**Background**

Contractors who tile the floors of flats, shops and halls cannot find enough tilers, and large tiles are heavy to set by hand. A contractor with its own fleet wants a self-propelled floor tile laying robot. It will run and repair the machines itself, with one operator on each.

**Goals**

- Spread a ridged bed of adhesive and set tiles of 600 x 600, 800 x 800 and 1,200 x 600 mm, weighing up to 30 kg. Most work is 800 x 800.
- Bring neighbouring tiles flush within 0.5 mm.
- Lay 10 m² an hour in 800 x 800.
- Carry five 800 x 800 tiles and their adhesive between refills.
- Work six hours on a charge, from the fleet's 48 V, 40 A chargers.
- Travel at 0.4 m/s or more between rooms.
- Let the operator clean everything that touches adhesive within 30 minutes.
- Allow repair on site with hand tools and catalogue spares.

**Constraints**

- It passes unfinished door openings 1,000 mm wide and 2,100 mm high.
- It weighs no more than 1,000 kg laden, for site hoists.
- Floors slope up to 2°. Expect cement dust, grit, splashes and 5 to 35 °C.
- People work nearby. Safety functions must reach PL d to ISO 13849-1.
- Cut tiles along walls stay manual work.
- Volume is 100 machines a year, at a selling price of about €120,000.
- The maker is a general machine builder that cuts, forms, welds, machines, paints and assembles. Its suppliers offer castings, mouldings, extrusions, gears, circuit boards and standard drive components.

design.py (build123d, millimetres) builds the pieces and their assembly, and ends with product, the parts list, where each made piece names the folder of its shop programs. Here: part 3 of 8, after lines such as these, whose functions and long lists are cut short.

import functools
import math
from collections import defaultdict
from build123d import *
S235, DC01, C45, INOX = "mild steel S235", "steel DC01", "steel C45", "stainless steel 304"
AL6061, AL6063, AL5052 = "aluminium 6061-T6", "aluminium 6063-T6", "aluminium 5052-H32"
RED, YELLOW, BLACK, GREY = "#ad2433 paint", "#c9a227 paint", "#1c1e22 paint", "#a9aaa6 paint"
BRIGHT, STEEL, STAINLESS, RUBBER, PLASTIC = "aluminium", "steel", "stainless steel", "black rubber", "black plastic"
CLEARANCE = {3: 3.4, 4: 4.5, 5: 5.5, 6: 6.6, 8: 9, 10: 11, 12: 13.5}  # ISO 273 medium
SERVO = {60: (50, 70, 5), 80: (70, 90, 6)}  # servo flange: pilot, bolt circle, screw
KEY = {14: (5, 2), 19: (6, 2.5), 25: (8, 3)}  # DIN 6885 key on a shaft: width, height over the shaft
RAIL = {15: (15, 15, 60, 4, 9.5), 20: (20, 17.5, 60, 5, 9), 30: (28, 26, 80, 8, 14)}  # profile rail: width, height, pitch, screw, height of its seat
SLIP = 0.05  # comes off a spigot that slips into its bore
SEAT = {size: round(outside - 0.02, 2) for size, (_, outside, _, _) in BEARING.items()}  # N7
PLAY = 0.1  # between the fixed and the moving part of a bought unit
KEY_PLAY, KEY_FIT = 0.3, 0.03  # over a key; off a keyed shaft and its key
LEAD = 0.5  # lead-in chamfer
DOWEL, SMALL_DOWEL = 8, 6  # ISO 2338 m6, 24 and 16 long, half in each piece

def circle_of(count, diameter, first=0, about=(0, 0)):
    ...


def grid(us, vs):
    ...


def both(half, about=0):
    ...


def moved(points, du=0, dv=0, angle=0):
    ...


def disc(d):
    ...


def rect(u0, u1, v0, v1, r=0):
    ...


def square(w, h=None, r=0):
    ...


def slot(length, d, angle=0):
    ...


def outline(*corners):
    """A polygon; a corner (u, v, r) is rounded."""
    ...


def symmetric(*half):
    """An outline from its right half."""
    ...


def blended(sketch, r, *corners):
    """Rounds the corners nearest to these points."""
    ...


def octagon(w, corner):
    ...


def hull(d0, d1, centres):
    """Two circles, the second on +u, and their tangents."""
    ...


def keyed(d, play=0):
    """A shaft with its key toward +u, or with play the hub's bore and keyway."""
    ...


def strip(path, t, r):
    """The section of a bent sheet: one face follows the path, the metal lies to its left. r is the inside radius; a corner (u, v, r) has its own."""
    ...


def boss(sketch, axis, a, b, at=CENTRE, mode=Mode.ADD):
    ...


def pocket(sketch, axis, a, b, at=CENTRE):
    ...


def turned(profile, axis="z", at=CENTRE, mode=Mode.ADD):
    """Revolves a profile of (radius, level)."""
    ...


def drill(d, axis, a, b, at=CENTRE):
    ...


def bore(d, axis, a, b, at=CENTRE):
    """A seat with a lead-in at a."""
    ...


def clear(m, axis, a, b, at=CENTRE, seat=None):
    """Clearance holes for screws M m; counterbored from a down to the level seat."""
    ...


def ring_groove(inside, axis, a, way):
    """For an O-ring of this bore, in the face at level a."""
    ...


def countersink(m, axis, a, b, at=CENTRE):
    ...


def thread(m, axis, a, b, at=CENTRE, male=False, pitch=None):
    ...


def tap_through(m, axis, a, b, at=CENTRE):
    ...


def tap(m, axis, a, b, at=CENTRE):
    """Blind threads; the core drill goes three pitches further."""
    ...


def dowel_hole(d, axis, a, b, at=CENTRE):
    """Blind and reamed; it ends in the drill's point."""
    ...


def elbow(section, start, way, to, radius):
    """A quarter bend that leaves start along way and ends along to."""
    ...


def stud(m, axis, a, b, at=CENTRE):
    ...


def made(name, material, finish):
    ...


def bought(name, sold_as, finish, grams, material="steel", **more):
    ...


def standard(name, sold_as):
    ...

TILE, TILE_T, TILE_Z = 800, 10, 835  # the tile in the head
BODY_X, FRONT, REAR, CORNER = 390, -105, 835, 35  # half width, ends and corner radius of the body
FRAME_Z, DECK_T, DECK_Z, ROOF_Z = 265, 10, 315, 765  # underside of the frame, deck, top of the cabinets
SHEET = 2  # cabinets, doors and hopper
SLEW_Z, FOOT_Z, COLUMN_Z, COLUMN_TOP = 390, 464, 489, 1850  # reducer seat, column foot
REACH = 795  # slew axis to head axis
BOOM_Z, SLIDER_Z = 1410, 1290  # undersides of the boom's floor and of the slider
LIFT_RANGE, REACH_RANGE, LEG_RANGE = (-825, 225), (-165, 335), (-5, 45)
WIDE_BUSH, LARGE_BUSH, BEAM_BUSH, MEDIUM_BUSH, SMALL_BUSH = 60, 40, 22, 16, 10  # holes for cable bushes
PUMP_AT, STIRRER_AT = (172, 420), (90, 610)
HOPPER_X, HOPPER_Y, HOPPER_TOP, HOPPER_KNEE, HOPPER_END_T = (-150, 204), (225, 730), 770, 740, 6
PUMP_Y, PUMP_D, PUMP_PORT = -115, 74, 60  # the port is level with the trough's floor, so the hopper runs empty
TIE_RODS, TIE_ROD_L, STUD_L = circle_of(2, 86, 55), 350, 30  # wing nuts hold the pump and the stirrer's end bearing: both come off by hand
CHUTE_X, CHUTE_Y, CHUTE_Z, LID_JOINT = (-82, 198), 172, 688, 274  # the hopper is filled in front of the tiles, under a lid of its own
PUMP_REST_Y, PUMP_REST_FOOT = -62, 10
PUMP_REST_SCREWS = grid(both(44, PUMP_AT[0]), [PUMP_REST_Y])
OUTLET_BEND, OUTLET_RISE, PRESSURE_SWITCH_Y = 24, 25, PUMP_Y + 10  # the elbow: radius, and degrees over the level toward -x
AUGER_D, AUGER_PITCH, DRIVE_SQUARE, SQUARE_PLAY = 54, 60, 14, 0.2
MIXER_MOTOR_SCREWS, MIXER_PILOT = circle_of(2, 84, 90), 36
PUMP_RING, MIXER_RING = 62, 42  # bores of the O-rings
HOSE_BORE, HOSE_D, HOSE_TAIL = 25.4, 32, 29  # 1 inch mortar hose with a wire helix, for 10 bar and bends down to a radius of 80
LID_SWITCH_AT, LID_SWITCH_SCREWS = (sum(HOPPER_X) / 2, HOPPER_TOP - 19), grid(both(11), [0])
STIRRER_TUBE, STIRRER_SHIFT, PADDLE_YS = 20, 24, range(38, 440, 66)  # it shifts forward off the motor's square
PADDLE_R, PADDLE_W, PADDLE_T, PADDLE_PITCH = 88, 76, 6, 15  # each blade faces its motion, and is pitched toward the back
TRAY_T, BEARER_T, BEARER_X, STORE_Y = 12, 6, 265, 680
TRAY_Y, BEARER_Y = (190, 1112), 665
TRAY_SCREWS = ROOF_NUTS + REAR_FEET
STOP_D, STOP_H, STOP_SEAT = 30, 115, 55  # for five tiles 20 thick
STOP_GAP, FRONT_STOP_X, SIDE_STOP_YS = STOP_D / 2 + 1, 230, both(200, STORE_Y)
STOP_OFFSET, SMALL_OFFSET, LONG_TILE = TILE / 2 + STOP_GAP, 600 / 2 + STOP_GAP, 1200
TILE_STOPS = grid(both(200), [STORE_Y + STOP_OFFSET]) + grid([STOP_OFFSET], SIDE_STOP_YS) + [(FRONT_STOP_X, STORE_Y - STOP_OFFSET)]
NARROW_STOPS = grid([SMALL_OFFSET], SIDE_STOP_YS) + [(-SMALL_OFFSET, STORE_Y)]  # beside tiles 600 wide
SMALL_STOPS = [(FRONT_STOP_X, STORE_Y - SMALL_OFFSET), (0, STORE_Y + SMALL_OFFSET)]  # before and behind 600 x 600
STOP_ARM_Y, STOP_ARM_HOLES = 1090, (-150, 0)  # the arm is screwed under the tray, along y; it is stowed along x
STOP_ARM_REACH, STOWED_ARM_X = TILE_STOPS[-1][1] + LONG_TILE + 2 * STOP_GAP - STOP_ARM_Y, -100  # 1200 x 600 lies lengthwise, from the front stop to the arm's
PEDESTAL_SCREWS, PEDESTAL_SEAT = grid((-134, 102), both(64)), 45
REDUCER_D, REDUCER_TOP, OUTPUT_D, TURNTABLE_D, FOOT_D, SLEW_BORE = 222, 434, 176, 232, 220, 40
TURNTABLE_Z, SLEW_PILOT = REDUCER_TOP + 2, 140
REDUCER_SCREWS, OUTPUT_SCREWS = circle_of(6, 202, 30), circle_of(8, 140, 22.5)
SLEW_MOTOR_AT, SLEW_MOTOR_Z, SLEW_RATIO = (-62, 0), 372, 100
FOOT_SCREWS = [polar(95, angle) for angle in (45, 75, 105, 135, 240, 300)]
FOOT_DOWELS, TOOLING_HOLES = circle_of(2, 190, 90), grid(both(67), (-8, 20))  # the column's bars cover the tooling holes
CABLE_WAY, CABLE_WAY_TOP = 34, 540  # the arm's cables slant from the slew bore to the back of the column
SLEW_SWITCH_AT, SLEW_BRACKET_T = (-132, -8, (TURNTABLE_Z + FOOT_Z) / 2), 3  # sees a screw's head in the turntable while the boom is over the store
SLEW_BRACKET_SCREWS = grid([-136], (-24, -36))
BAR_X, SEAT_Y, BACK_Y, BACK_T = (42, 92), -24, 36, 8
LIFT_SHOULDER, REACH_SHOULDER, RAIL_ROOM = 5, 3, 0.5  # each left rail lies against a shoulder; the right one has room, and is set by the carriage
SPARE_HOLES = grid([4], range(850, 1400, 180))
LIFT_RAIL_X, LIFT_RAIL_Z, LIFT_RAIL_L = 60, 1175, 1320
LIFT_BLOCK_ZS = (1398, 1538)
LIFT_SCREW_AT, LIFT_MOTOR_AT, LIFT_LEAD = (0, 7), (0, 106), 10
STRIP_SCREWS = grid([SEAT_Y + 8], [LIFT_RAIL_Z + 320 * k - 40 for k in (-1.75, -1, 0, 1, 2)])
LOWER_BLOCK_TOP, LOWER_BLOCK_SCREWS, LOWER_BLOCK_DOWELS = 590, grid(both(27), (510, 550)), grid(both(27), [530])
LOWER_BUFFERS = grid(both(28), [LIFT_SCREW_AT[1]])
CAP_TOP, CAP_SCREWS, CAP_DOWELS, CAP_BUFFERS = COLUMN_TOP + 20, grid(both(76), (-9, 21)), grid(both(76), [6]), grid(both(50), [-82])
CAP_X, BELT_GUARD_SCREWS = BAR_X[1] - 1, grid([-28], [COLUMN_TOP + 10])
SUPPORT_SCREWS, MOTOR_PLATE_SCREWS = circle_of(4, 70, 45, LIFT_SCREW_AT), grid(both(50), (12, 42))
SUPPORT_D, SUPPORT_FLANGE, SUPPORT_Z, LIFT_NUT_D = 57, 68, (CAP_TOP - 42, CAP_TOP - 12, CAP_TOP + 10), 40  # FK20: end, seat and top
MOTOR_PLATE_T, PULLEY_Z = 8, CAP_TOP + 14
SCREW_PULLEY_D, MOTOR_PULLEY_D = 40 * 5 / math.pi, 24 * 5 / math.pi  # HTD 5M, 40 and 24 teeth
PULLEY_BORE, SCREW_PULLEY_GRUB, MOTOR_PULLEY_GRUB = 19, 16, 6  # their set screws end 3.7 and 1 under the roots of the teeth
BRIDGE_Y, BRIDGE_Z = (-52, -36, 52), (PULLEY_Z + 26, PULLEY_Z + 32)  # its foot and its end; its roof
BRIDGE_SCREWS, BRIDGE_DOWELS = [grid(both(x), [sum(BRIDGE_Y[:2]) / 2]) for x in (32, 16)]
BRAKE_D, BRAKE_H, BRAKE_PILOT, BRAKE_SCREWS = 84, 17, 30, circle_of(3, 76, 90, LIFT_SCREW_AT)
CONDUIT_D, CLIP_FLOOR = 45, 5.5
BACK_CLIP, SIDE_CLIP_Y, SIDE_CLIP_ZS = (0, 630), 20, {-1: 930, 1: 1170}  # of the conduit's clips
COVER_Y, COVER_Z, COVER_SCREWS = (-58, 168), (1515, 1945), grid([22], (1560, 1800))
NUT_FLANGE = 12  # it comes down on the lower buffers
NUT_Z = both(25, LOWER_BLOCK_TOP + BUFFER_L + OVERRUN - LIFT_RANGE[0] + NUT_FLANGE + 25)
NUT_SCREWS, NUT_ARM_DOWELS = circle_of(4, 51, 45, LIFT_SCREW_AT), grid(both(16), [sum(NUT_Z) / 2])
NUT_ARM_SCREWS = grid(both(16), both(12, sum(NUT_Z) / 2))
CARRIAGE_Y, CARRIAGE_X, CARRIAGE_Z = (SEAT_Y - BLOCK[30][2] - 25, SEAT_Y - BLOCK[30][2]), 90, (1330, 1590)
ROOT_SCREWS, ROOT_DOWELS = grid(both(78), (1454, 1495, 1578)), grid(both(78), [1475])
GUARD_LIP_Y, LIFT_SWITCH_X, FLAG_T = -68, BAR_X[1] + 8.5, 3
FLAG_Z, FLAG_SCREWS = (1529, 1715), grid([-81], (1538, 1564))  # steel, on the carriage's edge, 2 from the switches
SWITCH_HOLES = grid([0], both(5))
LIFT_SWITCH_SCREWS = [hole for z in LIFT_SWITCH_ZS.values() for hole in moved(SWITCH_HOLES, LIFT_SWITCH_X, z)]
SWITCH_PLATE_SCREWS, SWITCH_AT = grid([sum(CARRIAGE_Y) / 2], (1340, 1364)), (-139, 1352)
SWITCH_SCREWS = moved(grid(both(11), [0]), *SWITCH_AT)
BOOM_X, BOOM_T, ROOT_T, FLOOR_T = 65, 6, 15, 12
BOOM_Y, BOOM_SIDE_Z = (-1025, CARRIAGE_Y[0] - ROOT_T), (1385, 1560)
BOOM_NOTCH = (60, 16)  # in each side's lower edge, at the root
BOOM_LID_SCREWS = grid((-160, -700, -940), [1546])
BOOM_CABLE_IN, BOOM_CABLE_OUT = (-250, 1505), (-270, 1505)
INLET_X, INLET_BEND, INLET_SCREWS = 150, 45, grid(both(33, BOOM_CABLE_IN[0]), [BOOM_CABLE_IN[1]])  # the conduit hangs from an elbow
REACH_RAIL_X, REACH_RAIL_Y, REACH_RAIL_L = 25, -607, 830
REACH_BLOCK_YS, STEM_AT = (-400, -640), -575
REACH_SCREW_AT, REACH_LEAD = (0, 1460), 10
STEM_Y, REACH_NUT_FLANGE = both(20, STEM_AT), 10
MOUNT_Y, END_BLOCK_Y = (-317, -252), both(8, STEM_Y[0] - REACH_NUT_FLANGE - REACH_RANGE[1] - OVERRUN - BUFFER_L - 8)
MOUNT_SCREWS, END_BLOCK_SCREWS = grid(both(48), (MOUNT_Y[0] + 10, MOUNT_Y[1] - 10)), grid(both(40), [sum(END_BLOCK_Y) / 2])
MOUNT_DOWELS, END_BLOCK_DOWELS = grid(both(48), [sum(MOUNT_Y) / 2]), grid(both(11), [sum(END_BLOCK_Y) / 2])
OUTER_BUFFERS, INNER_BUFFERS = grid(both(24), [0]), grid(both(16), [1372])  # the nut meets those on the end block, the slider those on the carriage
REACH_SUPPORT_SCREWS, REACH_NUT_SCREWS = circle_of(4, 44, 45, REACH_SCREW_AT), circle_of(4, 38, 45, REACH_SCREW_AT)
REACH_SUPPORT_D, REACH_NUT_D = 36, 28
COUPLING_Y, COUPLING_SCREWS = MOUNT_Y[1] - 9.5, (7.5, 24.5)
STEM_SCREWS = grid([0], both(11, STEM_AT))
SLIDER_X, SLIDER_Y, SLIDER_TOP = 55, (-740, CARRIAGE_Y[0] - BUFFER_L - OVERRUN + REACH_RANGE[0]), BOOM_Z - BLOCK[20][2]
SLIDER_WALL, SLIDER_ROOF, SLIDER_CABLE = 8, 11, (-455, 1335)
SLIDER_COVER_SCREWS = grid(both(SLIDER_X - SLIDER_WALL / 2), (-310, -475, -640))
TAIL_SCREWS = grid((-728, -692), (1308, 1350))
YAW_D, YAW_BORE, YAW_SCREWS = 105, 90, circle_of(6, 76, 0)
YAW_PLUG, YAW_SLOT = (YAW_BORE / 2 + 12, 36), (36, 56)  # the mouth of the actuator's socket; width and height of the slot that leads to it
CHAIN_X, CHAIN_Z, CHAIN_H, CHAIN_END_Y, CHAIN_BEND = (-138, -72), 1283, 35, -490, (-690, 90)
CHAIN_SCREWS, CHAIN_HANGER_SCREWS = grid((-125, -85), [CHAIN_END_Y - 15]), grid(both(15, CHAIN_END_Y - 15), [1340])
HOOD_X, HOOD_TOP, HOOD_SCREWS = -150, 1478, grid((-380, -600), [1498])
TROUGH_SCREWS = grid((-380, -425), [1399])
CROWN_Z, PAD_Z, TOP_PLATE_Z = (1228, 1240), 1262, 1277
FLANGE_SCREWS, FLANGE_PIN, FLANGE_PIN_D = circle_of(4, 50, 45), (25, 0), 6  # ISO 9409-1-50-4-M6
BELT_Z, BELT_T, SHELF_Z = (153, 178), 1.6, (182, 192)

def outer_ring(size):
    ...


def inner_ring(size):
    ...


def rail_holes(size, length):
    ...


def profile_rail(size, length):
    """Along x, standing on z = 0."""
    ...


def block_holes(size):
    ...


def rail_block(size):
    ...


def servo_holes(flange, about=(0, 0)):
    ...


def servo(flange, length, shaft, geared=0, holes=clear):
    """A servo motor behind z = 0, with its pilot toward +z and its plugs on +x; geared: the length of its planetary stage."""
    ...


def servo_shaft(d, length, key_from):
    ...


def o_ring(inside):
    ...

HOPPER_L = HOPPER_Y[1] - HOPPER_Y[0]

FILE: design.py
@bought("Level switch", "capacitive level switch 24 V, flush tip M12, blind to build-up", STAINLESS, 60, "stainless steel")
def make_level_switch():  # stops the pump before it runs dry, and the beacon calls for mortar
    with BuildPart() as p:
        stud(12, "y", 0, -HOPPER_END_T)
        boss(octagon(19, 5.5), "y", 0, 8)
        boss(disc(16), "y", 8, 36)
    return p.part


def threaded_rod(length):
    with BuildPart() as p:
        turned([(0, 0), (3, 0), (3, 0.6 - length), (2.4, -length), (0, -length)])
    return p.part


@standard("Tie rod", f"ROD M6x{TIE_ROD_L}")
def make_tie_rod():
    return threaded_rod(TIE_ROD_L)


@standard("Bearing stud", f"ROD M6x{STUD_L}")
def make_bearing_stud():
    return threaded_rod(STUD_L)


@standard("Wing nut", "DIN315 M6")
def make_wing_nut():
    with BuildPart() as p:
        turned([(0, 0), (6, 0), (4.8, 7.8), (0, 7.8)])
        for side in (-1, 1):
            boss(outline((side * 4, 1), (side * 15, 9), (side * 15, 13.8), (side * 10.2, 15.6), (side * 4, 7.8)), "y", -1.2, 1.2)
        drill(6, "z", 0, 7.8)
    return p.part


PUMP = "progressive cavity mortar pump 10 l/min with feed screw, swivel elbow and barbed cam-lock hose tail"
OUTLET_WAY = Vector(-math.cos(math.radians(OUTLET_RISE)), 0, math.sin(math.radians(OUTLET_RISE)))
OUTLET_AT = Vector(PUMP_AT[0], PUMP_Y - 16 - OUTLET_BEND, PUMP_AT[1]) + OUTLET_WAY * OUTLET_BEND  # the root of the hose tail


@bought("Mortar pump", PUMP, "#3a3a3c paint", 8500)
def make_mortar_pump():  # y = 0 on its suction flange; with two wing nuts off it is drawn out forward, over its rest and the spreader, for washing
    flange, r = HOPPER_Y[0] - HOPPER_END_T, PUMP_D / 2
    nose, tail = PUMP_Y - flange, Plane(OUTLET_AT - Vector(PUMP_AT[0], flange, PUMP_AT[1]), z_dir=OUTLET_WAY)
    with BuildPart() as p:
        turned([(0, -10), (34, -10), (34, -40), (r, -44), (r, nose + 20), (50, nose + 20), (50, nose), (24, nose), (24, nose - 16), (0, nose - 16)], "y")
        boss(disc(PUMP_D), "y", -10, 0)
        boss(disc(PUMP_PORT - 0.3), "y", 0, HOPPER_END_T - 1)
        boss(rect(-10, 10, -r, 0), "y", *both(12, PUMP_REST_Y - flange))
        boss(disc(30) - disc(24), "y", nose - 20, nose - 15, [(7, -37)])
        turned([(0, HOPPER_END_T), (28, HOPPER_END_T), (28, -30), (16.05, -36), (16.05, nose + 20), (11, nose + 17), (11, nose - 16), (0, nose - 16)], "y", mode=Mode.SUBTRACT)
        add(elbow(disc(36) - disc(22), (0, nose - 16, 0), (0, -1, 0), OUTLET_WAY, OUTLET_BEND))
        extrude(tail * (disc(HOSE_BORE) - disc(22)), amount=HOSE_TAIL)
        ring_groove(PUMP_RING, "y", 0, -1)
        clear(6, "y", nose, nose + 20, TIE_RODS)
        drill(10, "x", 0, 36, [(PRESSURE_SWITCH_Y - flange, 0)])
        tap_through(12, "x", 51, 36, [(PRESSURE_SWITCH_Y - flange, 0)])
    return p.part


@bought("Pressure switch", "mortar pressure switch 24 V, opens at 8 bar, flush diaphragm, M12", PLASTIC, 120, "stainless steel")
def make_pressure_switch():  # stops the pump when the line plugs; about the pump's axis
    with BuildPart() as p:
        turned([(0, 11), (5 - SLIP, 11), (5 - SLIP, 38), (0, 38)], "x")
        stud(12, "x", 50, 38)
        boss(octagon(19, 5.5), "x", 50, 58)
        boss(disc(19), "x", 58, 88)
    return p.part


@made("Pump rest", AL6061, BLACK)
def make_pump_rest():  # z = 0 on the deck
    with BuildPart() as p:
        boss(symmetric((52, 0), (52, PUMP_REST_FOOT), (14, PUMP_REST_FOOT, 8), (14, PUMP_AT[1] - PUMP_D / 2 - DECK_Z)), "y", *both(7.5))
        clear(6, "z", PUMP_REST_FOOT, 0, moved(PUMP_REST_SCREWS, -PUMP_AT[0], -PUMP_REST_Y))
    return p.part


@standard("Pump seal", "ORING 62x2")
def make_pump_seal():
    return o_ring(PUMP_RING)


@standard("Mixer seal", "ORING 42x2")
def make_mixer_seal():
    return o_ring(MIXER_RING)


@bought("Hose ferrule", "stainless crimp ferrule for 1 inch mortar hose", STAINLESS, 35, "stainless steel")
def make_hose_ferrule():  # its collar grips the tail, its sleeve the hose
    r = HOSE_D / 2
    with BuildPart() as p:
        turned([(HOSE_BORE / 2, 0), (r + 1, 0), (r + 1, HOSE_TAIL), (r, HOSE_TAIL), (r, 4), (HOSE_BORE / 2, 4)])
    return p.part


@bought("Feed screw", PUMP, STEEL, 4200)
def make_feed_screw():
    nose, end = PUMP_Y - HOPPER_Y[0] + HOPPER_END_T, HOPPER_L + HOPPER_END_T - 2
    with BuildPart() as flight:
        boss(disc(AUGER_D) & rect(2, AUGER_D, *both(AUGER_D)), "y", -2, 2)
    with BuildPart() as p:
        turned([(0, nose + 26), (16, nose + 26), (16, -40), (11, -34), (11, end - 40), (14, end - 40), (14, end), (0, end)], "y")
        for k in range(14):  # half flights, set against each other
            add(Pos(0, 20 + k * AUGER_PITCH / 2, 0) * Rot(0, 180 * k, 0) * Rot(24, 0, 0) * flight.part)
        pocket(square(DRIVE_SQUARE), "y", end - 26, end)
    return p.part


MIXER_MOTOR = "worm gear motor 48 V 400 W, 25:1, with encoder and sealed square output"


def mixer_flange():
    """Lies on the hopper's end at y = 0, with its pilot and its O-ring."""
    with BuildPart() as p:
        boss(slot(108, 64, 90), "y", 0, 10)
        boss(disc(MIXER_PILOT - 0.2), "y", -HOPPER_END_T, 0)
        ring_groove(MIXER_RING, "y", 0, 1)
        clear(6, "y", 0, 10, MIXER_MOTOR_SCREWS)
    return p.part


def mixer_shaft(length, neck=0):
    """Its square plugs the end of the stirrer or of the feed screw."""
    with BuildPart() as p:
        boss(disc(22), "y", -HOPPER_END_T - 1.5 - neck, length - PLAY)
        boss(square(DRIVE_SQUARE - SQUARE_PLAY), "y", -28 - neck, -HOPPER_END_T - 1.5 - neck)
    return p.part


@bought("Mixer motor", MIXER_MOTOR, "#5c6670 paint", 5200, "aluminium")
def make_mixer_motor():
    with BuildPart() as p:
        add(mixer_flange())
        boss(square(66, 66, 8), "y", 10, 76)
        boss(disc(62), "x", -175, -33, [(44, 0)])
        drill(22 + PLAY, "y", -HOPPER_END_T, 50)
    return p.part


@bought("Mixer motor shaft", MIXER_MOTOR, STEEL, 250)
def make_mixer_motor_shaft():
    return mixer_shaft(50)


END_BEARING = "flanged end bearing for screw conveyors: sealed ball bearings behind a double lip seal, stainless square stub 14"


@bought("End bearing", END_BEARING, "#5c6670 paint", 500, "aluminium")
def make_end_bearing():
    with BuildPart() as p:
        add(mixer_flange())
        boss(disc(50), "y", 10, 36)
        drill(22 + PLAY, "y", -HOPPER_END_T, 32)
    return p.part


@bought("End bearing stub", END_BEARING, STAINLESS, 220, "stainless steel")
def make_end_bearing_stub():
    return mixer_shaft(32, STIRRER_SHIFT)


@made("Stirrer shaft", INOX, STAINLESS)
def make_stirrer_shaft():  # a tube; with the end bearing off it shifts forward and lifts out, and the motor stays on
    with BuildPart() as p:
        boss(square(STIRRER_TUBE, r=2) - square(DRIVE_SQUARE), "y", 0, HOPPER_L - 4 - STIRRER_SHIFT)
    return p.part


@made("Stirrer paddle", INOX, STAINLESS)
def make_stirrer_paddle():  # z = 0 on the stirrer's axis
    root, blade, w = STIRRER_TUBE / 2, PADDLE_R - 30, PADDLE_W / 2
    with BuildPart() as p:
        boss(symmetric((18, root), (18, blade, 6), (w, blade, 4), (w, PADDLE_R, 4)), "x", *both(PADDLE_T / 2))
    return p.part

# ---------------------------------------------------------------- tile store


@made("Tile tray", AL6061, BRIGHT)
def make_tile_tray():
    x, (y0, y1), right, inside = BODY_X - 5, TRAY_Y, STOP_OFFSET + STOP_GAP, BEARER_X - 22
    arm = [at for hole in STOP_ARM_HOLES for at in ((0, STOP_ARM_Y + hole), (STOWED_ARM_X + hole, STOP_ARM_Y))]
    with BuildPart() as p:
        boss(outline((-x, y0, 10), (right, y0, 10), (right, y1, 10), (-x, y1, 10)), "z", 0, TRAY_T)
        pocket(rect(HOPPER_X[0] - 5, HOPPER_X[1] + 5, HOPPER_Y[0] - HOPPER_END_T - 13, HOPPER_Y[1] + HOPPER_END_T + 1, 3), "z", 0, TRAY_T)
        pocket(rect(CHUTE_X[0] - 11, HOPPER_X[1] + 5, y0, HOPPER_Y[0]), "z", 0, TRAY_T)  # passes the fill chute
        pocket(square(134, 110, 10), "z", 0, TRAY_T, [(LID_SWITCH_AT[0], HOPPER_Y[1])])  # room for fingers round the lid's tab
        for side in (-1, 1):
            pocket(rect(side * 30, side * inside, REAR + 20, y1 - 46, 20), "z", 0, TRAY_T)
        pocket(rect(-inside, HOPPER_X[0] - 35, y0 + 40, REAR - 50, 20), "z", 0, TRAY_T)
        countersink(6, "z", TRAY_T, 0, TRAY_SCREWS)
        tap_through(6, "z", TRAY_T, 0, TILE_STOPS + NARROW_STOPS + SMALL_STOPS + arm)
    return p.part


@bought("Tile bearer", "EPDM strip 30 x 6 x 880, adhesive back", RUBBER, 195, "rubber")
def make_tile_bearer():
    with BuildPart() as p:
        boss(square(30, 880), "z", 0, BEARER_T)
    return p.part


@made("Stop arm", AL6061, BRIGHT)
def make_stop_arm():
    with BuildPart() as p:
        boss(rect(STOP_ARM_HOLES[0] - 16, STOP_ARM_REACH + 16, -20, 20), "z", -TRAY_T, 0)
        clear(6, "z", -TRAY_T, 0, grid(STOP_ARM_HOLES, [0]))
        tap_through(6, "z", 0, -TRAY_T, [(STOP_ARM_REACH, 0)])
    return p.part


@made("Tile stop", AL6061, BRIGHT)
def make_tile_stop():
    with BuildPart() as p:
        turned([(0, 0), (STOP_D / 2, 0), (STOP_D / 2, STOP_H - 8), (STOP_D / 2 - 4, STOP_H), (0, STOP_H)])
        clear(6, "z", STOP_H, 0, seat=STOP_SEAT)
    return p.part


@bought("Tile", "porcelain floor tile 800 x 800 x 10", "#85837c paint", 15000, "ceramic", prop=True)
def make_tile():
    with BuildPart() as p:
        boss(square(TILE), "z", 0, TILE_T)
        chamfer(p.faces().sort_by(Axis.Z)[-1].edges(), 0.8)
    return p.part


# ---------------------------------------------------------------- slew


@made("Pedestal", AL6061, BRIGHT)
def make_pedestal():  # z = 0 on the deck
    h, ceiling = SLEW_Z - DECK_Z, SLEW_MOTOR_Z - DECK_Z
    with BuildPart() as p:
        boss(rect(-150, 118, FRONT - 7, 114, 8), "z", 0, h)
        pocket(rect(-118, 60, -72, 80, 14), "z", 0, ceiling)
        pocket(disc(SLEW_PILOT) + rect(SLEW_MOTOR_AT[0] - 40, 0, -40, 40, 9), "z", h, h - 4)
        drill(SLEW_BORE, "z", ceiling, h)
        drill(SERVO[80][0], "z", ceiling, h, [SLEW_MOTOR_AT])
        tap_through(6, "z", ceiling, h, servo_holes(80, SLEW_MOTOR_AT))
        tap(8, "z", h, h - 18, REDUCER_SCREWS)
        tap(4, "z", h, h - 11, SLEW_BRACKET_SCREWS)
        clear(10, "z", h, 0, PEDESTAL_SCREWS, seat=PEDESTAL_SEAT)
    return p.part


@made("Slew switch bracket", AL5052, BRIGHT)
def make_slew_switch_bracket():  # z = 0 on the pedestal
    (x, y, z), t = SLEW_SWITCH_AT, SLEW_BRACKET_T
    with BuildPart() as p:
        boss(strip([(SLEW_BRACKET_SCREWS[1][1] - 8, 0), (y, 0), (y, z - SLEW_Z + 12)], t, t), "x", x - 13, x + 5)
        clear(4, "z", 0, t, SLEW_BRACKET_SCREWS)
        clear(3, "y", y - t, y, moved(SWITCH_HOLES, x, z - SLEW_Z))
    return p.part


SLEW_REDUCER = "hollow cycloidal reducer size 50, 100:1, 490 N m, with main bearings for 1760 N m and lip seals"


@bought("Slew reducer", SLEW_REDUCER, STEEL, 8200)
def make_slew_reducer():
    h, pilot = REDUCER_TOP - SLEW_Z, (SLEW_PILOT - SLIP) / 2
    with BuildPart() as p:
        turned([(SLEW_BORE / 2, -3), (pilot - LEAD, -3), (pilot, LEAD - 3), (pilot, 0), (REDUCER_D / 2, 0), (REDUCER_D / 2, h), (OUTPUT_D / 2 + PLAY, h), (OUTPUT_D / 2 + PLAY, 20), (SLEW_BORE / 2, 20)])
        drill(34, "z", -3, 20, [SLEW_MOTOR_AT])
        clear(8, "z", h, 0, REDUCER_SCREWS, seat=h - 9)
    return p.part


@bought("Slew reducer output", SLEW_REDUCER, STEEL, 6100)
def make_slew_reducer_output():
    h = TURNTABLE_Z - SLEW_Z
    with BuildPart() as p:
        turned([(SLEW_BORE / 2, 20 + PLAY), (OUTPUT_D / 2, 20 + PLAY), (OUTPUT_D / 2, h), (50 - SLIP, h), (50 - SLIP, h + 3), (SLEW_BORE / 2, h + 3)])
        tap_through(10, "z", h, h - 20, OUTPUT_SCREWS)
    return p.part


@bought("Slew input gear", SLEW_REDUCER, STEEL, 110)
def make_slew_input_gear():
    with BuildPart() as p:
        boss(disc(33.5), "z", -2, 20)
        pocket(keyed(19, KEY_PLAY), "z", -2, 16)
        countersink(5, "z", 20, 16)
    return p.part


SLEW_MOTOR = "servo motor 48 V 750 W, 2.4 N m, brake 3.2 N m, multi-turn absolute encoder"


@bought("Slew motor", SLEW_MOTOR, BLACK, 3300)
def make_slew_motor():
    return servo(80, 160, 19)


@bought("Slew motor shaft", SLEW_MOTOR, STEEL, 160)
def make_slew_motor_shaft():
    with BuildPart() as p:
        add(servo_shaft(19, 34, 10))
        tap(5, "z", 34, 19)
    return p.part


@made("Turntable", AL6061, BLACK)
def make_turntable():
    h, r = FOOT_Z - TURNTABLE_Z, TURNTABLE_D / 2
    with BuildPart() as p:
        turned([(SLEW_BORE / 2, 4), (50, 4), (50, LEAD), (50 + LEAD, 0), (r - 1, 0), (r, 1), (r, h - 1), (r - 1, h), (SLEW_BORE / 2, h)])
        pocket(slot(CABLE_WAY + 30, CABLE_WAY, 90), "z", h, 0, [(0, 15)])
        drill(DOWEL, "z", h, 0, FOOT_DOWELS)
        clear(10, "z", h, 0, OUTPUT_SCREWS, seat=h - 11)
        tap_through(10, "z", h, 0, FOOT_SCREWS)
        tap(8, "x", r, r - 14, [(0, h / 2)])  # for the slew switch's mark
    return p.part


# ---------------------------------------------------------------- column: two bars and a back, welded on the foot

COLUMN_H = COLUMN_TOP - COLUMN_Z
LIFT_RAIL_ZS = [LIFT_RAIL_Z + z for z in rail_holes(30, LIFT_RAIL_L)]


@made("Column foot", S235, RED)
def make_column_foot():
    h = COLUMN_Z - FOOT_Z
    with BuildPart() as p:
        boss(disc(FOOT_D), "z", 0, h)
        clear(10, "z", h, 0, FOOT_SCREWS)
        for x, y in FOOT_SCREWS:
            pocket(slot(39, 19, math.degrees(math.atan2(y, x))), "z", h, h - 11, [(x * 105 / 95, y * 105 / 95)])
        pocket(slot(CABLE_WAY + 62, CABLE_WAY, 90), "z", 0, h, [(0, 31)])
        drill(DOWEL, "z", 0, h, FOOT_DOWELS)
        clear(5, "z", 0, h, TOOLING_HOLES)
    return p.part


def column_bar(side):
    x0, x1, shoulder = side * BAR_X[0], side * BAR_X[1], side * (LIFT_RAIL_X + RAIL[30][0] / 2) + RAIL_ROOM * (side > 0)
    with BuildPart() as p:
        boss(rect(x0, x1, SEAT_Y - LIFT_SHOULDER, BACK_Y), "z", 0, COLUMN_H)
        pocket(rect(x0, shoulder, SEAT_Y - LIFT_SHOULDER, SEAT_Y), "z", COLUMN_H, 0)
        tap(8, "y", SEAT_Y, SEAT_Y + 19, [(side * LIFT_RAIL_X, z - COLUMN_Z) for z in LIFT_RAIL_ZS])
        tap(4, "x", x1, x1 - side * 10, moved(STRIP_SCREWS + COVER_SCREWS, 0, -COLUMN_Z))
        tap(5, "x", x1, x1 - side * 10, moved(SPARE_HOLES + [(SIDE_CLIP_Y, SIDE_CLIP_ZS[side])], 0, -COLUMN_Z))
        tap(8, "z", COLUMN_H, COLUMN_H - 18, [at for at in CAP_SCREWS if side * at[0] > 0])
        dowel_hole(SMALL_DOWEL, "z", COLUMN_H, COLUMN_H - 10, [at for at in CAP_DOWELS if side * at[0] > 0])
    return p.part


@made("Left column bar", S235, RED)
def make_left_column_bar():
    return column_bar(-1)


@made("Right column bar", S235, RED)
def make_right_column_bar():
    return column_bar(1)


def cable_arch():
    return rect(*both(CABLE_WAY / 2), -20, CABLE_WAY_TOP - COLUMN_Z, 12)


@made("Column back", S235, RED)
def make_column_back():
    with BuildPart() as p:
        boss(rect(-60, 60, 0, COLUMN_H), "y", 0, BACK_T)
        clear(6, "y", 0, BACK_T, moved(LOWER_BLOCK_SCREWS, 0, -COLUMN_Z))
        drill(SMALL_DOWEL, "y", 0, BACK_T, moved(LOWER_BLOCK_DOWELS, 0, -COLUMN_Z))
        pocket(cable_arch(), "y", 0, BACK_T)
        tap_through(5, "y", BACK_T, 0, moved([BACK_CLIP], 0, -COLUMN_Z))
    return p.part


@bought("Conduit clip", "ribbed conduit clip 45 for M5", PLASTIC, 15, "plastic")
def make_conduit_clip():
    middle = CLIP_FLOOR + CONDUIT_D / 2
    with BuildPart() as p:
        boss(rect(-27, 27, 0, middle + 12, 2) - Pos(0, middle) * disc(CONDUIT_D) - rect(-7, 7, CLIP_FLOOR, middle), "z", -10, 10)
        countersink(5, "y", CLIP_FLOOR, 0)
    return p.part


@bought("Lift rail", "profile rail size 30 x 1320", STEEL, 5900)
def make_lift_rail():
    return profile_rail(30, LIFT_RAIL_L)


@bought("Lift block", "profile rail block size 30 with double wipers", "blackened steel", 880)
def make_lift_block():
    return rail_block(30)


def side_strip(side):
    with BuildPart() as p:
        boss(strip([(side * 13, GUARD_LIP_Y), (0, GUARD_LIP_Y), (0, -8)][::-side], SHEET, SHEET), "z", 2, COLUMN_H - 10)
        clear(4, "x", 0, side * SHEET, moved(STRIP_SCREWS, 0, -COLUMN_Z))
        if side > 0:
            clear(3, "y", GUARD_LIP_Y, GUARD_LIP_Y + SHEET, moved(LIFT_SWITCH_SCREWS, -BAR_X[1], -COLUMN_Z))
    return p.part


@made("Left rail guard", AL5052, "polished aluminium")
def make_left_rail_guard():
    return side_strip(-1)


@made("Right rail guard", AL5052, "polished aluminium")
def make_right_rail_guard():
    return side_strip(1)


@bought("Lift switch", "inductive safety switch 24 V, two channels, range 5", "#c9cbcc plastic", 8, "plastic")
def make_lift_switch():  # looks along -x
    with BuildPart() as p:
        boss(rect(-5.5, 7.5, -9, 9, 2), "y", -16, 0)
        tap_through(3, "y", 0, -10, SWITCH_HOLES)
    return p.part


@made("Lower bearing block", AL6061, RED)
def make_lower_bearing_block():
    h = LOWER_BLOCK_TOP - COLUMN_Z
    with BuildPart() as p:
        boss(rect(-38, 38, SEAT_Y, BACK_Y), "z", 0, h)
        bore(SEAT[6004], "z", h, h - 16, [LIFT_SCREW_AT])
        tap(6, "y", BACK_Y, BACK_Y - 14, moved(LOWER_BLOCK_SCREWS, 0, -COLUMN_Z))
        dowel_hole(SMALL_DOWEL, "y", BACK_Y, BACK_Y - 10, moved(LOWER_BLOCK_DOWELS, 0, -COLUMN_Z))
        pocket(cable_arch(), "y", BACK_Y, 0)
        tap(6, "z", h, h - 12, LOWER_BUFFERS)
    return p.part


LIFT_BEARING = "sealed ball bearing 6004-2RS"


@bought("Lift bearing outer ring", LIFT_BEARING, STEEL, 48)
def make_lift_bearing_outer_ring():
    return outer_ring(6004)


@bought("Lift bearing inner ring", LIFT_BEARING, STEEL, 21)
def make_lift_bearing_inner_ring():
    return inner_ring(6004)


LIFT_SCREW = "ball screw 25 x 10 x 1355 with machined ends and flanged nut"


@bought("Lift screw", LIFT_SCREW, STEEL, 4700)
def make_lift_screw():  # z = 0 at its lower shoulder
    low, high, end = SUPPORT_Z[0] - LOWER_BLOCK_TOP, PULLEY_Z - LOWER_BLOCK_TOP, PULLEY_Z + 25 - LOWER_BLOCK_TOP
    with BuildPart() as p:
        turned([(0, -13), (10, -13), (10, 0), (12.5, 0), (12.5, low), (10, low), (10, high), (0, high)])
        boss(disc(19), "z", high, end)
        boss(keyed(14), "z", end, BRIDGE_Z[1] + BRAKE_H - 1 - LOWER_BLOCK_TOP)
        pocket(slot(20, KEY[19][0], 90), "x", 6, 10, [(0, high + 12)])
        thread(20, "z", high, high - 12, male=True, pitch=1)
    return p.part


@bought("Key", "parallel key DIN 6885 A 6 x 6 x 20", STEEL, 5)
def make_key():
    with BuildPart() as p:
        boss(slot(20, KEY[19][0], 90), "x", 6, 12)
    return p.part


def ball_nut(d, body, length, flange, flats, t, circle, m):
    """Its flange lies under z = 0."""
    with BuildPart() as p:
        boss(disc(flange) & square(flange, flats), "z", -t, 0)
        boss(disc(body - SLIP), "z", 0, length - t)
        drill(d + PLAY, "z", -t, length)
        clear(m, "z", -t, 0, circle_of(4, circle, 45))
    return p.part


@bought("Lift nut", LIFT_SCREW, STEEL, 600)
def make_lift_nut():
    return ball_nut(25, LIFT_NUT_D, 85, 62, 48, NUT_FLANGE, 51, 6)


LIFT_SUPPORT = "flanged screw support FK20, paired angular contact bearings 7204, with lock nut"


@bought("Lift support", LIFT_SUPPORT, "blackened steel", 600)
def make_lift_support():  # z = 0 on the cap
    end, seat, top = [z - CAP_TOP for z in SUPPORT_Z]
    with BuildPart() as p:
        boss(square(SUPPORT_FLANGE, r=10), "z", seat, top)
        boss(disc(SUPPORT_D - SLIP), "z", end, seat)
        turned([(0, end), (15 + PLAY, end), (15 + PLAY, -30), (18 + PLAY, -30), (18 + PLAY, 0), (15 + PLAY, 0), (15 + PLAY, top), (0, top)], mode=Mode.SUBTRACT)
        clear(6, "z", top, seat, moved(SUPPORT_SCREWS, 0, -LIFT_SCREW_AT[1]), seat=0)
    return p.part


@bought("Lift support inner rings", LIFT_SUPPORT, STEEL, 150)
def make_lift_support_inner_rings():
    low, high = SUPPORT_Z[0] - CAP_TOP, PULLEY_Z - CAP_TOP
    with BuildPart() as p:
        turned([(10, low), (15, low), (15, PLAY - 30), (18, PLAY - 30), (18, -PLAY), (15, -PLAY), (15, high), (10, high)])
        thread(20, "z", high, high - 12, pitch=1)
    return p.part


@made("Column cap", S235, RED)
def make_column_cap():
    t, seat = CAP_TOP - COLUMN_TOP, SUPPORT_Z[1] - COLUMN_TOP
    with BuildPart() as p:
        boss(symmetric((66, CARRIAGE_Y[0], 6), (66, COVER_Y[0] - 4, 6), (CAP_X, COVER_Y[0] - 4, 6), (CAP_X, BACK_Y + 18, 6)), "z", 0, t)  # the lift flag passes its nose
        pocket(square(SUPPORT_FLANGE + 2, r=10), "z", t, seat, [LIFT_SCREW_AT])
        drill(SUPPORT_D, "z", seat, 0, [LIFT_SCREW_AT])
        clear(8, "z", 0, t, CAP_SCREWS)
        tap_through(6, "z", seat, 0, SUPPORT_SCREWS)
        drill(SMALL_DOWEL, "z", t, 0, CAP_DOWELS + BRIDGE_DOWELS)
        tap_through(6, "z", t, 0, CAP_BUFFERS + BRIDGE_SCREWS)
        tap_through(8, "z", t, 0, MOTOR_PLATE_SCREWS)
        for side in (-1, 1):
            tap(4, "x", side * CAP_X, side * (CAP_X - 9), moved(BELT_GUARD_SCREWS, 0, -COLUMN_TOP))
    return p.part


@made("Lift motor plate", S235, RED)
def make_lift_motor_plate():  # its slots tension the belt
    with BuildPart() as p:
        boss(symmetric((38, 46, 6), (38, -4, 4), (63, -4, 4), (63, LIFT_MOTOR_AT[1] + 48, 10)), "z", 0, MOTOR_PLATE_T)
        drill(SERVO[80][0] + 0.5, "z", 0, MOTOR_PLATE_T, [LIFT_MOTOR_AT])
        pocket(slot(14, CLEARANCE[8], 90), "z", 0, MOTOR_PLATE_T, MOTOR_PLATE_SCREWS)
        tap_through(6, "z", 0, MOTOR_PLATE_T, servo_holes(80, LIFT_MOTOR_AT))
    return p.part


LIFT_MOTOR = "servo motor 48 V 1000 W, 3.2 N m, brake 4 N m, multi-turn absolute encoder"


@bought("Lift motor", LIFT_MOTOR, BLACK, 4000)
def make_lift_motor():
    return servo(80, 185, 19)


@bought("Lift motor shaft", LIFT_MOTOR, STEEL, 175)
def make_lift_motor_shaft():
    return servo_shaft(19, 40, 10)


def pulley(d, width, hole, set_screw=True):
    """Its teeth lie inside the pitch circle; z = 0 under its lower flange."""
    with BuildPart() as p:
        turned([(0, 0), (d / 2 + 3, 0), (d / 2 + 3, 1.5), (d / 2, 1.5), (d / 2, width + 2.5), (d / 2 + 3, width + 2.5), (d / 2 + 3, width + 4), (0, width + 4)])
        pocket(hole, "z", 0, width + 4)
        if set_screw:
            tap_through(5, "x", -d / 2, -5, [(0, width / 2 + 2)])
    return p.part


def belt(d0, d1, centres, width):
    with BuildPart() as p:
        boss(hull(d0 + 2 * BELT_T, d1 + 2 * BELT_T, centres) - hull(d0, d1, centres), "z", 0, width)
    return p.part


@bought("Lift pulley", "toothed pulley HTD 5M, 40 teeth, 20 wide, keyed bore 19", BRIGHT, 180, "aluminium")
def make_lift_pulley():
    return pulley(SCREW_PULLEY_D, 20, keyed(PULLEY_BORE, KEY_PLAY))


@bought("Lift motor pulley", "toothed pulley HTD 5M, 24 teeth, 20 wide, keyed bore 19", STEEL, 150)
def make_lift_motor_pulley():
    return pulley(MOTOR_PULLEY_D, 20, keyed(PULLEY_BORE, KEY_PLAY))


@bought("Lift belt", "toothed belt HTD 360-5M-20", RUBBER, 30, "rubber")
def make_lift_belt():
    return belt(SCREW_PULLEY_D, MOTOR_PULLEY_D, LIFT_MOTOR_AT[1] - LIFT_SCREW_AT[1], 20)


@made("Brake bridge", AL6061, BRIGHT)
def make_brake_bridge():  # z = 0 on the cap; reaches over the pulley
    (front, foot, end), (under, top) = BRIDGE_Y, [z - CAP_TOP for z in BRIDGE_Z]
    with BuildPart() as p:
        boss(outline((front, 0), (foot, 0), (foot, under), (end, under), (end, top), (front, top)), "x", *both(BRAKE_D / 2))
        bore(BRAKE_PILOT, "z", top, under, [LIFT_SCREW_AT])
        tap_through(4, "z", top, under, BRAKE_SCREWS)
        clear(6, "z", top, 0, BRIDGE_SCREWS)
        dowel_hole(SMALL_DOWEL, "z", 0, 10, BRIDGE_DOWELS)
    return p.part


SCREW_BRAKE = "flat spring-applied brake 24 V 18 W, 5 N m, 84 x 17, keyed hub 14"


@bought("Screw brake", SCREW_BRAKE, "blackened steel", 480)
def make_screw_brake():  # holds the boom on the screw itself, with or without the belt
    hub, pilot = 12 + PLAY, (BRAKE_PILOT - SLIP) / 2
    with BuildPart() as p:
        turned([(10, -2), (pilot, -2), (pilot, 0), (BRAKE_D / 2, 0), (BRAKE_D / 2, BRAKE_H), (10, BRAKE_H), (10, BRAKE_H - 2), (hub, BRAKE_H - 2), (hub, 2), (10, 2)])
        clear(4, "z", BRAKE_H, 0, moved(BRAKE_SCREWS, 0, -LIFT_SCREW_AT[1]))
    return p.part


@bought("Screw brake hub", SCREW_BRAKE, STEEL, 29)
def make_screw_brake_hub():
    with BuildPart() as p:
        boss(disc(24) - keyed(14, KEY_PLAY), "z", 2 + PLAY, BRAKE_H - 2 - PLAY)
    return p.part


@made("Lift motor cover", DC01, RED)
def make_lift_motor_cover():  # z = 0 at its lower edge
    x, h, t, edge = BAR_X[1] + 1.5, COVER_Z[1] - COVER_Z[0], 1.5, 4
    front, back = COVER_Y
    with BuildPart() as p:
        boss(strip([(x, BACK_Y - 24), (x, back), (-x, back), (-x, BACK_Y - 24)], t, t), "z", 0, h - edge)
        boss(strip([(back, h - 20), (back, h), (front, h)], t, t), "x", *both(x - 5))
        for side in (-1, 1):
            clear(4, "x", side * x, side * BAR_X[1], moved(COVER_SCREWS, 0, -COVER_Z[0]))
    return p.part


@made("Belt guard", DC01, RED)
def make_belt_guard():  # stands on the cap, before the cover
    t, front, back = 1.5, COVER_Y[0], BACK_Y - 25
    with BuildPart() as p:
        boss(strip([(CAP_X, back), (CAP_X, front), (-CAP_X, front), (-CAP_X, back)], t, t), "z", 0, COVER_Z[1] - CAP_TOP - 2)
        for side in (-1, 1):
            boss(rect(front + 6, back, -18, 0), "x", side * CAP_X, side * (CAP_X + t))
            clear(4, "x", side * CAP_X, side * (CAP_X + t), moved(BELT_GUARD_SCREWS, 0, -CAP_TOP))
    return p.part


# ---------------------------------------------------------------- carriage and boom

LIFT_BLOCKS = grid(both(LIFT_RAIL_X), LIFT_BLOCK_ZS)
LIFT_BLOCK_SCREWS = [hole for at in LIFT_BLOCKS for hole in moved(block_holes(30), *at)]


@made("Carriage plate", AL6061, BLACK)
def make_carriage_plate():  # y = 0 on the blocks
    t = CARRIAGE_Y[0] - CARRIAGE_Y[1]
    with BuildPart() as p:
        boss(rect(*both(CARRIAGE_X), *CARRIAGE_Z, 3), "y", t, 0)
        clear(8, "y", t, 0, LIFT_BLOCK_SCREWS, seat=-16)
        clear(6, "y", t, 0, NUT_ARM_SCREWS, seat=-17)
        tap_through(10, "y", t, 0, ROOT_SCREWS)
        tap_through(6, "y", t, 0, INNER_BUFFERS)
        drill(DOWEL, "y", t, 0, ROOT_DOWELS)
        drill(SMALL_DOWEL, "y", t, 0, NUT_ARM_DOWELS)
        tap(5, "x", -CARRIAGE_X, 11 - CARRIAGE_X, moved(SWITCH_PLATE_SCREWS, -CARRIAGE_Y[1]))
        tap(4, "x", CARRIAGE_X, CARRIAGE_X - 9, moved(FLAG_SCREWS, -CARRIAGE_Y[1]))
    return p.part


@made("Lift flag", S235, BLACK)
def make_lift_flag():
    with BuildPart() as p:
        boss(rect(CARRIAGE_Y[0] + 2, CARRIAGE_Y[1] - 1, *FLAG_Z, 2), "x", 0, FLAG_T)
        countersink(4, "x", FLAG_T, 0, FLAG_SCREWS)
    return p.part


@made("Lift nut arm", AL6061, BRIGHT)
def make_lift_nut_arm():
    h = NUT_Z[1] - NUT_Z[0]
    with BuildPart() as p:
        boss(rect(-28, 28, CARRIAGE_Y[1], BACK_Y - 3), "z", 0, h)
        bore(LIFT_NUT_D, "z", 0, h, [LIFT_SCREW_AT])
        tap(6, "z", 0, 15, NUT_SCREWS)
        tap(6, "y", CARRIAGE_Y[1], CARRIAGE_Y[1] + 15, moved(NUT_ARM_SCREWS, 0, -NUT_Z[0]))
        dowel_hole(SMALL_DOWEL, "y", CARRIAGE_Y[1], CARRIAGE_Y[1] + 10, moved(NUT_ARM_DOWELS, 0, -NUT_Z[0]))
    return p.part


@made("Switch plate", AL6061, BRIGHT)
def make_switch_plate():
    with BuildPart() as p:
        boss(outline((CARRIAGE_Y[1] - 2, 1316, 2), (-116, 1316, 2), (-116, 1332, 3), (-162, 1332, 2), (-162, 1378, 2), (CARRIAGE_Y[1] - 2, 1378, 2)), "x", -6, 0)
        countersink(5, "x", -6, 0, SWITCH_PLATE_SCREWS)
        tap_through(4, "x", -6, 0, SWITCH_SCREWS)
        drill(10, "x", -6, 0, [SWITCH_AT])
    return p.part


@bought("Limit switch", "photoelectric safety limit switch 24 V, two channels, range 50", "#c9cbcc plastic", 60, "plastic")
def make_limit_switch():  # looks through its plate, and sees the slider come home
    with BuildPart() as p:
        boss(square(36, 34, 2), "x", -12, 0)
        clear(4, "x", -12, 0, moved(SWITCH_SCREWS, -SWITCH_AT[0], -SWITCH_AT[1]), seat=-10)
    return p.part


BOOM_IN, FLOOR_TOP = BOOM_X - BOOM_T, BOOM_Z + FLOOR_T
REACH_RAIL_SCREWS = grid(both(REACH_RAIL_X), [REACH_RAIL_Y + y for y in rail_holes(20, REACH_RAIL_L)])
REACH_BLOCKS = grid(both(REACH_RAIL_X), REACH_BLOCK_YS)
REACH_BLOCK_SCREWS = [hole for at in REACH_BLOCKS for hole in moved(block_holes(20), *at, 90)]


@made("Boom root", S235, RED)
def make_boom_root():
    with BuildPart() as p:
        boss(rect(*both(CARRIAGE_X), BOOM_SIDE_Z[0], CARRIAGE_Z[1], 3), "y", 0, ROOT_T)
        clear(10, "y", 0, ROOT_T, ROOT_SCREWS)
        drill(DOWEL, "y", 0, ROOT_T, ROOT_DOWELS)
    return p.part


@made("Boom floor", S235, RED)
def make_boom_floor():  # z = 0 on the seat of the rails
    under, shoulder = -REACH_SHOULDER, REACH_RAIL_X + RAIL[20][0] / 2
    with BuildPart() as p:
        boss(rect(*both(BOOM_IN), *BOOM_Y), "z", under, FLOOR_T)
        pocket(rect(-shoulder, shoulder + RAIL_ROOM, BOOM_Y[0] - 20, REACH_RAIL_Y + REACH_RAIL_L / 2 + 12, 10), "z", under, 0)
        pocket(rect(-13, 13, STEM_Y[0] - REACH_RANGE[1] - 12, STEM_Y[1] - REACH_RANGE[0] + 12, 6), "z", 0, FLOOR_T)
        tap_through(5, "z", 0, FLOOR_T, REACH_RAIL_SCREWS)
        tap_through(6, "z", FLOOR_T, under, MOUNT_SCREWS + END_BLOCK_SCREWS)
        drill(SMALL_DOWEL, "z", FLOOR_T, under, MOUNT_DOWELS + END_BLOCK_DOWELS)
    return p.part


def boom_side(chain):
    (y0, y1), (z0, z1) = BOOM_Y, BOOM_SIDE_Z
    with BuildPart() as p:
        boss(outline((y1, z0 + BOOM_NOTCH[1]), (y1 - BOOM_NOTCH[0], z0 + BOOM_NOTCH[1], 3), (y1 - BOOM_NOTCH[0], z0), (y0 + 60, z0), (y0, BOOM_Z), (y0, z1), (y1, z1)), "x", 0, BOOM_T)
        tap_through(4, "x", 0, BOOM_T, BOOM_LID_SCREWS)
        drill(LARGE_BUSH, "x", 0, BOOM_T, [BOOM_CABLE_OUT if chain else BOOM_CABLE_IN])
        tap_through(5, "x", 0, BOOM_T, HOOD_SCREWS + TROUGH_SCREWS if chain else INLET_SCREWS)
    return p.part


@made("Left boom side", S235, RED)
def make_left_boom_side():
    return boom_side(chain=True)


@made("Right boom side", S235, RED)
def make_right_boom_side():
    return boom_side(chain=False)


@bought("Conduit elbow", "flanged 90 degree connector for conduit 45", PLASTIC, 110, "plastic")
def make_conduit_elbow():  # x = 0 on the boom's side
    straight, pipe = INLET_X - BOOM_X - INLET_BEND, disc(50) - disc(36)
    with BuildPart() as p:
        boss(square(80, 52, 6) - disc(36), "x", 0, 5)
        boss(disc(LARGE_BUSH - 0.3) - disc(36), "x", -BOOM_T, 0)
        boss(pipe, "x", 5, straight)
        add(elbow(pipe, (straight, 0, 0), (1, 0, 0), (0, 0, -1), INLET_BEND))
        boss(disc(54) - disc(CONDUIT_D), "z", -INLET_BEND, -INLET_BEND - 15, [(INLET_X - BOOM_X, 0)])
        clear(5, "x", 0, 5, moved(INLET_SCREWS, -BOOM_CABLE_IN[0], -BOOM_CABLE_IN[1]))
    return p.part


@made("Boom lid", DC01, RED)
def make_boom_lid():  # z = 0 on the sides
    (y0, y1), x, top = BOOM_Y, BOOM_X + SHEET, 2 * SHEET
    with BuildPart() as p:
        boss(strip([(x, -24), (x, top), (-x, top), (-x, -24)], SHEET, SHEET), "y", y0 + 3, y1 - 12)
        boss(strip([(y0 + 20, top), (y0 - 3, top), (y0 - 3, BOOM_Z - BOOM_SIDE_Z[1])], SHEET, SHEET), "x", *both(x - 7))
        clear(4, "x", -x, x, moved(BOOM_LID_SCREWS, 0, -BOOM_SIDE_Z[1]))
    return p.part


@bought("Reach rail", "profile rail size 20 x 830", STEEL, 1700)
def make_reach_rail():
    return profile_rail(20, REACH_RAIL_L)


@bought("Reach block", "profile rail block size 20 with wipers", "blackened steel", 300)
def make_reach_block():
    return rail_block(20)


SCREW_RISE = REACH_SCREW_AT[1] - FLOOR_TOP


@made("Reach mount", AL6061, BRIGHT)
def make_reach_mount():  # about the screw; y = 0 at the motor
    length = MOUNT_Y[0] - MOUNT_Y[1]
    with BuildPart() as p:
        boss(symmetric((55, -SCREW_RISE), (55, 15 - SCREW_RISE), (34, 15 - SCREW_RISE, 8.5), (34, 31)), "y", length, 0)
        bore(SERVO[60][0], "y", 0, -42)
        drill(REACH_SUPPORT_D, "y", length, 0)
        drill(14, "z", 31, 0, grid([0], (-18, -34)))  # for the key of the coupling
        tap(5, "y", 0, -14, servo_holes(60))
        tap(4, "y", length, length + 12, moved(REACH_SUPPORT_SCREWS, 0, -REACH_SCREW_AT[1]))
        clear(6, "z", 15 - SCREW_RISE, -SCREW_RISE, moved(MOUNT_SCREWS, 0, -MOUNT_Y[1]))
        drill(SMALL_DOWEL, "z", 15 - SCREW_RISE, -SCREW_RISE, moved(MOUNT_DOWELS, 0, -MOUNT_Y[1]))
    return p.part


REACH_MOTOR = "servo motor 48 V 400 W, 1.27 N m, brake 1.3 N m, multi-turn absolute encoder"


@bought("Reach motor", REACH_MOTOR, BLACK, 1700)
def make_reach_motor():
    return servo(60, 135, 14)

@bought("Reach motor shaft", REACH_MOTOR, STEEL, 75)
def make_reach_motor_shaft():
    return servo_shaft(14, 24, 8)


@bought("Coupling", "jaw coupling 30 x 32, bores 14 keyed and 10", BRIGHT, 50, "aluminium")
def make_coupling():
    with BuildPart() as p:
        boss(disc(30), "z", 0, 32)
        pocket(keyed(14, KEY_PLAY), "z", 0, 15)
        drill(10, "z", 17, 32)
        tap_through(4, "y", 15, 3, grid([0], COUPLING_SCREWS))
    return p.part


REACH_SUPPORT = "flanged screw support FK12, paired angular contact bearings 7001, with lock nut"


@bought("Reach support", REACH_SUPPORT, "blackened steel", 180)
def make_reach_support():  # z = 0 on the mount
    with BuildPart() as p:
        boss(square(44, r=6), "z", 0, 10)
        boss(disc(REACH_SUPPORT_D - SLIP), "z", -17, 0)
        turned([(0, -17), (9 + PLAY, -17), (9 + PLAY, -12), (11 + PLAY, -12), (11 + PLAY, 5), (9 + PLAY, 5), (9 + PLAY, 10), (0, 10)], mode=Mode.SUBTRACT)
        clear(4, "z", 10, 0, moved(REACH_SUPPORT_SCREWS, 0, -REACH_SCREW_AT[1]), seat=6)
    return p.part


@bought("Reach support inner rings", REACH_SUPPORT, STEEL, 50)
def make_reach_support_inner_rings():
    with BuildPart() as p:
        turned([(6, -22), (9, -22), (9, PLAY - 12), (11, PLAY - 12), (11, 5 - PLAY), (9, 5 - PLAY), (9, 10), (6, 10)])
        thread(12, "z", -22, -14, pitch=1)
    return p.part


REACH_SCREW = "ball screw 16 x 10 x 700 with machined ends and flanged nut"


@bought("Reach screw", REACH_SCREW, STEEL, 900)
def make_reach_screw():  # z = 0 on the mount
    end = MOUNT_Y[0] - END_BLOCK_Y[1]
    with BuildPart() as p:
        turned([(0, -37), (5, -37), (5, -22), (6, -22), (6, 10), (7.5, 10), (8, 11), (8, end - 1), (7.5, end), (5, end), (5, end + 9), (0, end + 9)])
        thread(12, "z", -22, -14, male=True, pitch=1)
    return p.part


@bought("Reach nut", REACH_SCREW, STEEL, 200)
def make_reach_nut():
    return ball_nut(16, REACH_NUT_D, 57, 48, 40, REACH_NUT_FLANGE, 38, 5)


@made("Reach nut stem", AL6061, BRIGHT)
def make_reach_nut_stem():  # about the screw
    foot, (y0, y1) = SLIDER_TOP - REACH_SCREW_AT[1], both(20)
    with BuildPart() as p:
        boss(symmetric((10, foot), (10, -24, 5), (24, -24), (24, 24)), "y", y0, y1)
        bore(REACH_NUT_D, "y", y0, y1)
        tap(5, "y", y0, y0 + 13, moved(REACH_NUT_SCREWS, 0, -REACH_SCREW_AT[1]))
        tap(8, "z", foot, foot + 16, moved(STEM_SCREWS, 0, -STEM_AT))
    return p.part


@made("Reach end block", AL6061, BRIGHT)
def make_reach_end_block():  # about the screw
    t = END_BLOCK_Y[0] - END_BLOCK_Y[1]
    with BuildPart() as p:
        boss(rect(-48, 48, -SCREW_RISE, 20), "y", t, 0)
        bore(SEAT[6000], "y", 0, -11)
        tap_through(6, "y", 0, t, OUTER_BUFFERS)
        dowel_hole(SMALL_DOWEL, "z", -SCREW_RISE, 10 - SCREW_RISE, moved(END_BLOCK_DOWELS, 0, -END_BLOCK_Y[1]))
        clear(6, "z", 20, -SCREW_RISE, moved(END_BLOCK_SCREWS, 0, -END_BLOCK_Y[1]))
    return p.part


SMALL_BEARING = "sealed ball bearing 6000-2RS"


@bought("Small bearing outer ring", SMALL_BEARING, STEEL, 13)
def make_small_bearing_outer_ring():
    return outer_ring(6000)


@bought("Small bearing inner ring", SMALL_BEARING, STEEL, 6)
def make_small_bearing_inner_ring():
    return inner_ring(6000)


SLIDER_H = SLIDER_TOP - SLIDER_Z


def slider_section():
    """An extruded channel, open below, with two grooves in each side."""
    x, inside = SLIDER_X, SLIDER_X - SLIDER_WALL
    grooves = [corner for z in (30, 73) for corner in ((x, z - 3), (x - 2, z - 2), (x - 2, z + 2), (x, z + 3))]
    return symmetric((inside, SLIDER_H - SLIDER_ROOF), (inside, SHEET), (x, SHEET), *grooves, (x, SLIDER_H))


@made("Slider", AL6063, BRIGHT)
def make_slider():
    x, inside = SLIDER_X, SLIDER_X - SLIDER_WALL
    with BuildPart() as p:
        boss(slider_section(), "y", *SLIDER_Y)
        clear(5, "z", SLIDER_H - SLIDER_ROOF, SLIDER_H, REACH_BLOCK_SCREWS)
        clear(8, "z", SLIDER_H - SLIDER_ROOF, SLIDER_H, STEM_SCREWS)
        clear(8, "x", -x, x, moved(TAIL_SCREWS, 0, -SLIDER_Z))
        tap(4, "z", 2, 12, SLIDER_COVER_SCREWS)
        tap_through(5, "x", -x, -inside, moved(CHAIN_HANGER_SCREWS, 0, -SLIDER_Z))
        drill(MEDIUM_BUSH, "x", -x, -inside, moved([SLIDER_CABLE], 0, -SLIDER_Z))
    return p.part


@made("Slider cover", AL5052, "#77787a paint")
def make_slider_cover():
    with BuildPart() as p:
        boss(rect(*both(SLIDER_X), TAIL_SCREWS[-1][0] + 20, SLIDER_Y[1], 2), "z", 0, SHEET)
        clear(4, "z", 0, SHEET, SLIDER_COVER_SCREWS)
    return p.part


@made("Yaw housing", AL6061, RED)
def make_yaw_housing():  # about the head's axis
    x, h, tail = SLIDER_X - SLIDER_WALL - 0.1, SLIDER_H - SLIDER_ROOF, TAIL_SCREWS[-1][0] + 17 + REACH
    with BuildPart() as p:
        boss(blended(disc(YAW_D) + rect(-x, x, 0, tail), 16, (-x, 24), (x, 24)), "z", 0, h - 0.5)
        boss(disc(YAW_D), "z", 0, SLIDER_H - 1)
        drill(YAW_BORE, "z", YAW_SLOT[1], h)
        drill(20, "z", h, SLIDER_H)
        pocket(disc(YAW_BORE + 2) + rect(*both(YAW_SLOT[0] / 2), 0, tail), "z", 0, YAW_SLOT[1])  # open below: it passes the socket as the housing goes on, and fingers reach the plug
        clear(5, "z", SLIDER_H - 1, h, YAW_SCREWS, seat=h + 5)
        for side in (-1, 1):
            tap(8, "x", side * x, side * (x - 15), moved(TAIL_SCREWS, REACH, -SLIDER_Z))
    return p.part


YAW_ACTUATOR = "hollow rotary actuator 48 V 200 W, 34 N m, hat-type strain wave size 20, 80:1, case 90, crossed roller output for 187 N m, brake 1 N m, absolute encoder at the output, built-in EtherCAT drive"
YAW_RACE = 38  # radius of the output's ring


@bought("Yaw actuator", YAW_ACTUATOR, BLACK, 1800)
def make_yaw_actuator():
    h, r = SLIDER_H - SLIDER_ROOF, (YAW_BORE - SLIP) / 2
    with BuildPart() as p:
        turned([(YAW_RACE + PLAY, 0), (r, 0), (r, h - 1), (r - 1, h), (9, h), (9, 22), (YAW_RACE + PLAY, 22)])
        boss(disc(12), "y", YAW_RACE, YAW_PLUG[0], [(0, YAW_PLUG[1])])  # M12 socket
        tap_through(5, "z", h, h - 14, YAW_SCREWS)
    return p.part


@bought("Yaw flange", YAW_ACTUATOR, STEEL, 700)
def make_yaw_flange():  # ISO 9409-1-50-4-M6
    face = TOP_PLATE_Z - SLIDER_Z
    with BuildPart() as p:
        turned([(9, face), (31.5, face), (31.5, 0), (YAW_RACE, 0), (YAW_RACE, 22 - PLAY), (9, 22 - PLAY)])
        tap_through(6, "z", face, face + 14, FLANGE_SCREWS)
        drill(FLANGE_PIN_D, "z", face, face + 8, [FLANGE_PIN])
    return p.part


CHAIN = "cable chain 35 x 66, bend radius 75, with guide trough"
CHAIN_TOP = CHAIN_Z + 2 * CHAIN_BEND[1]
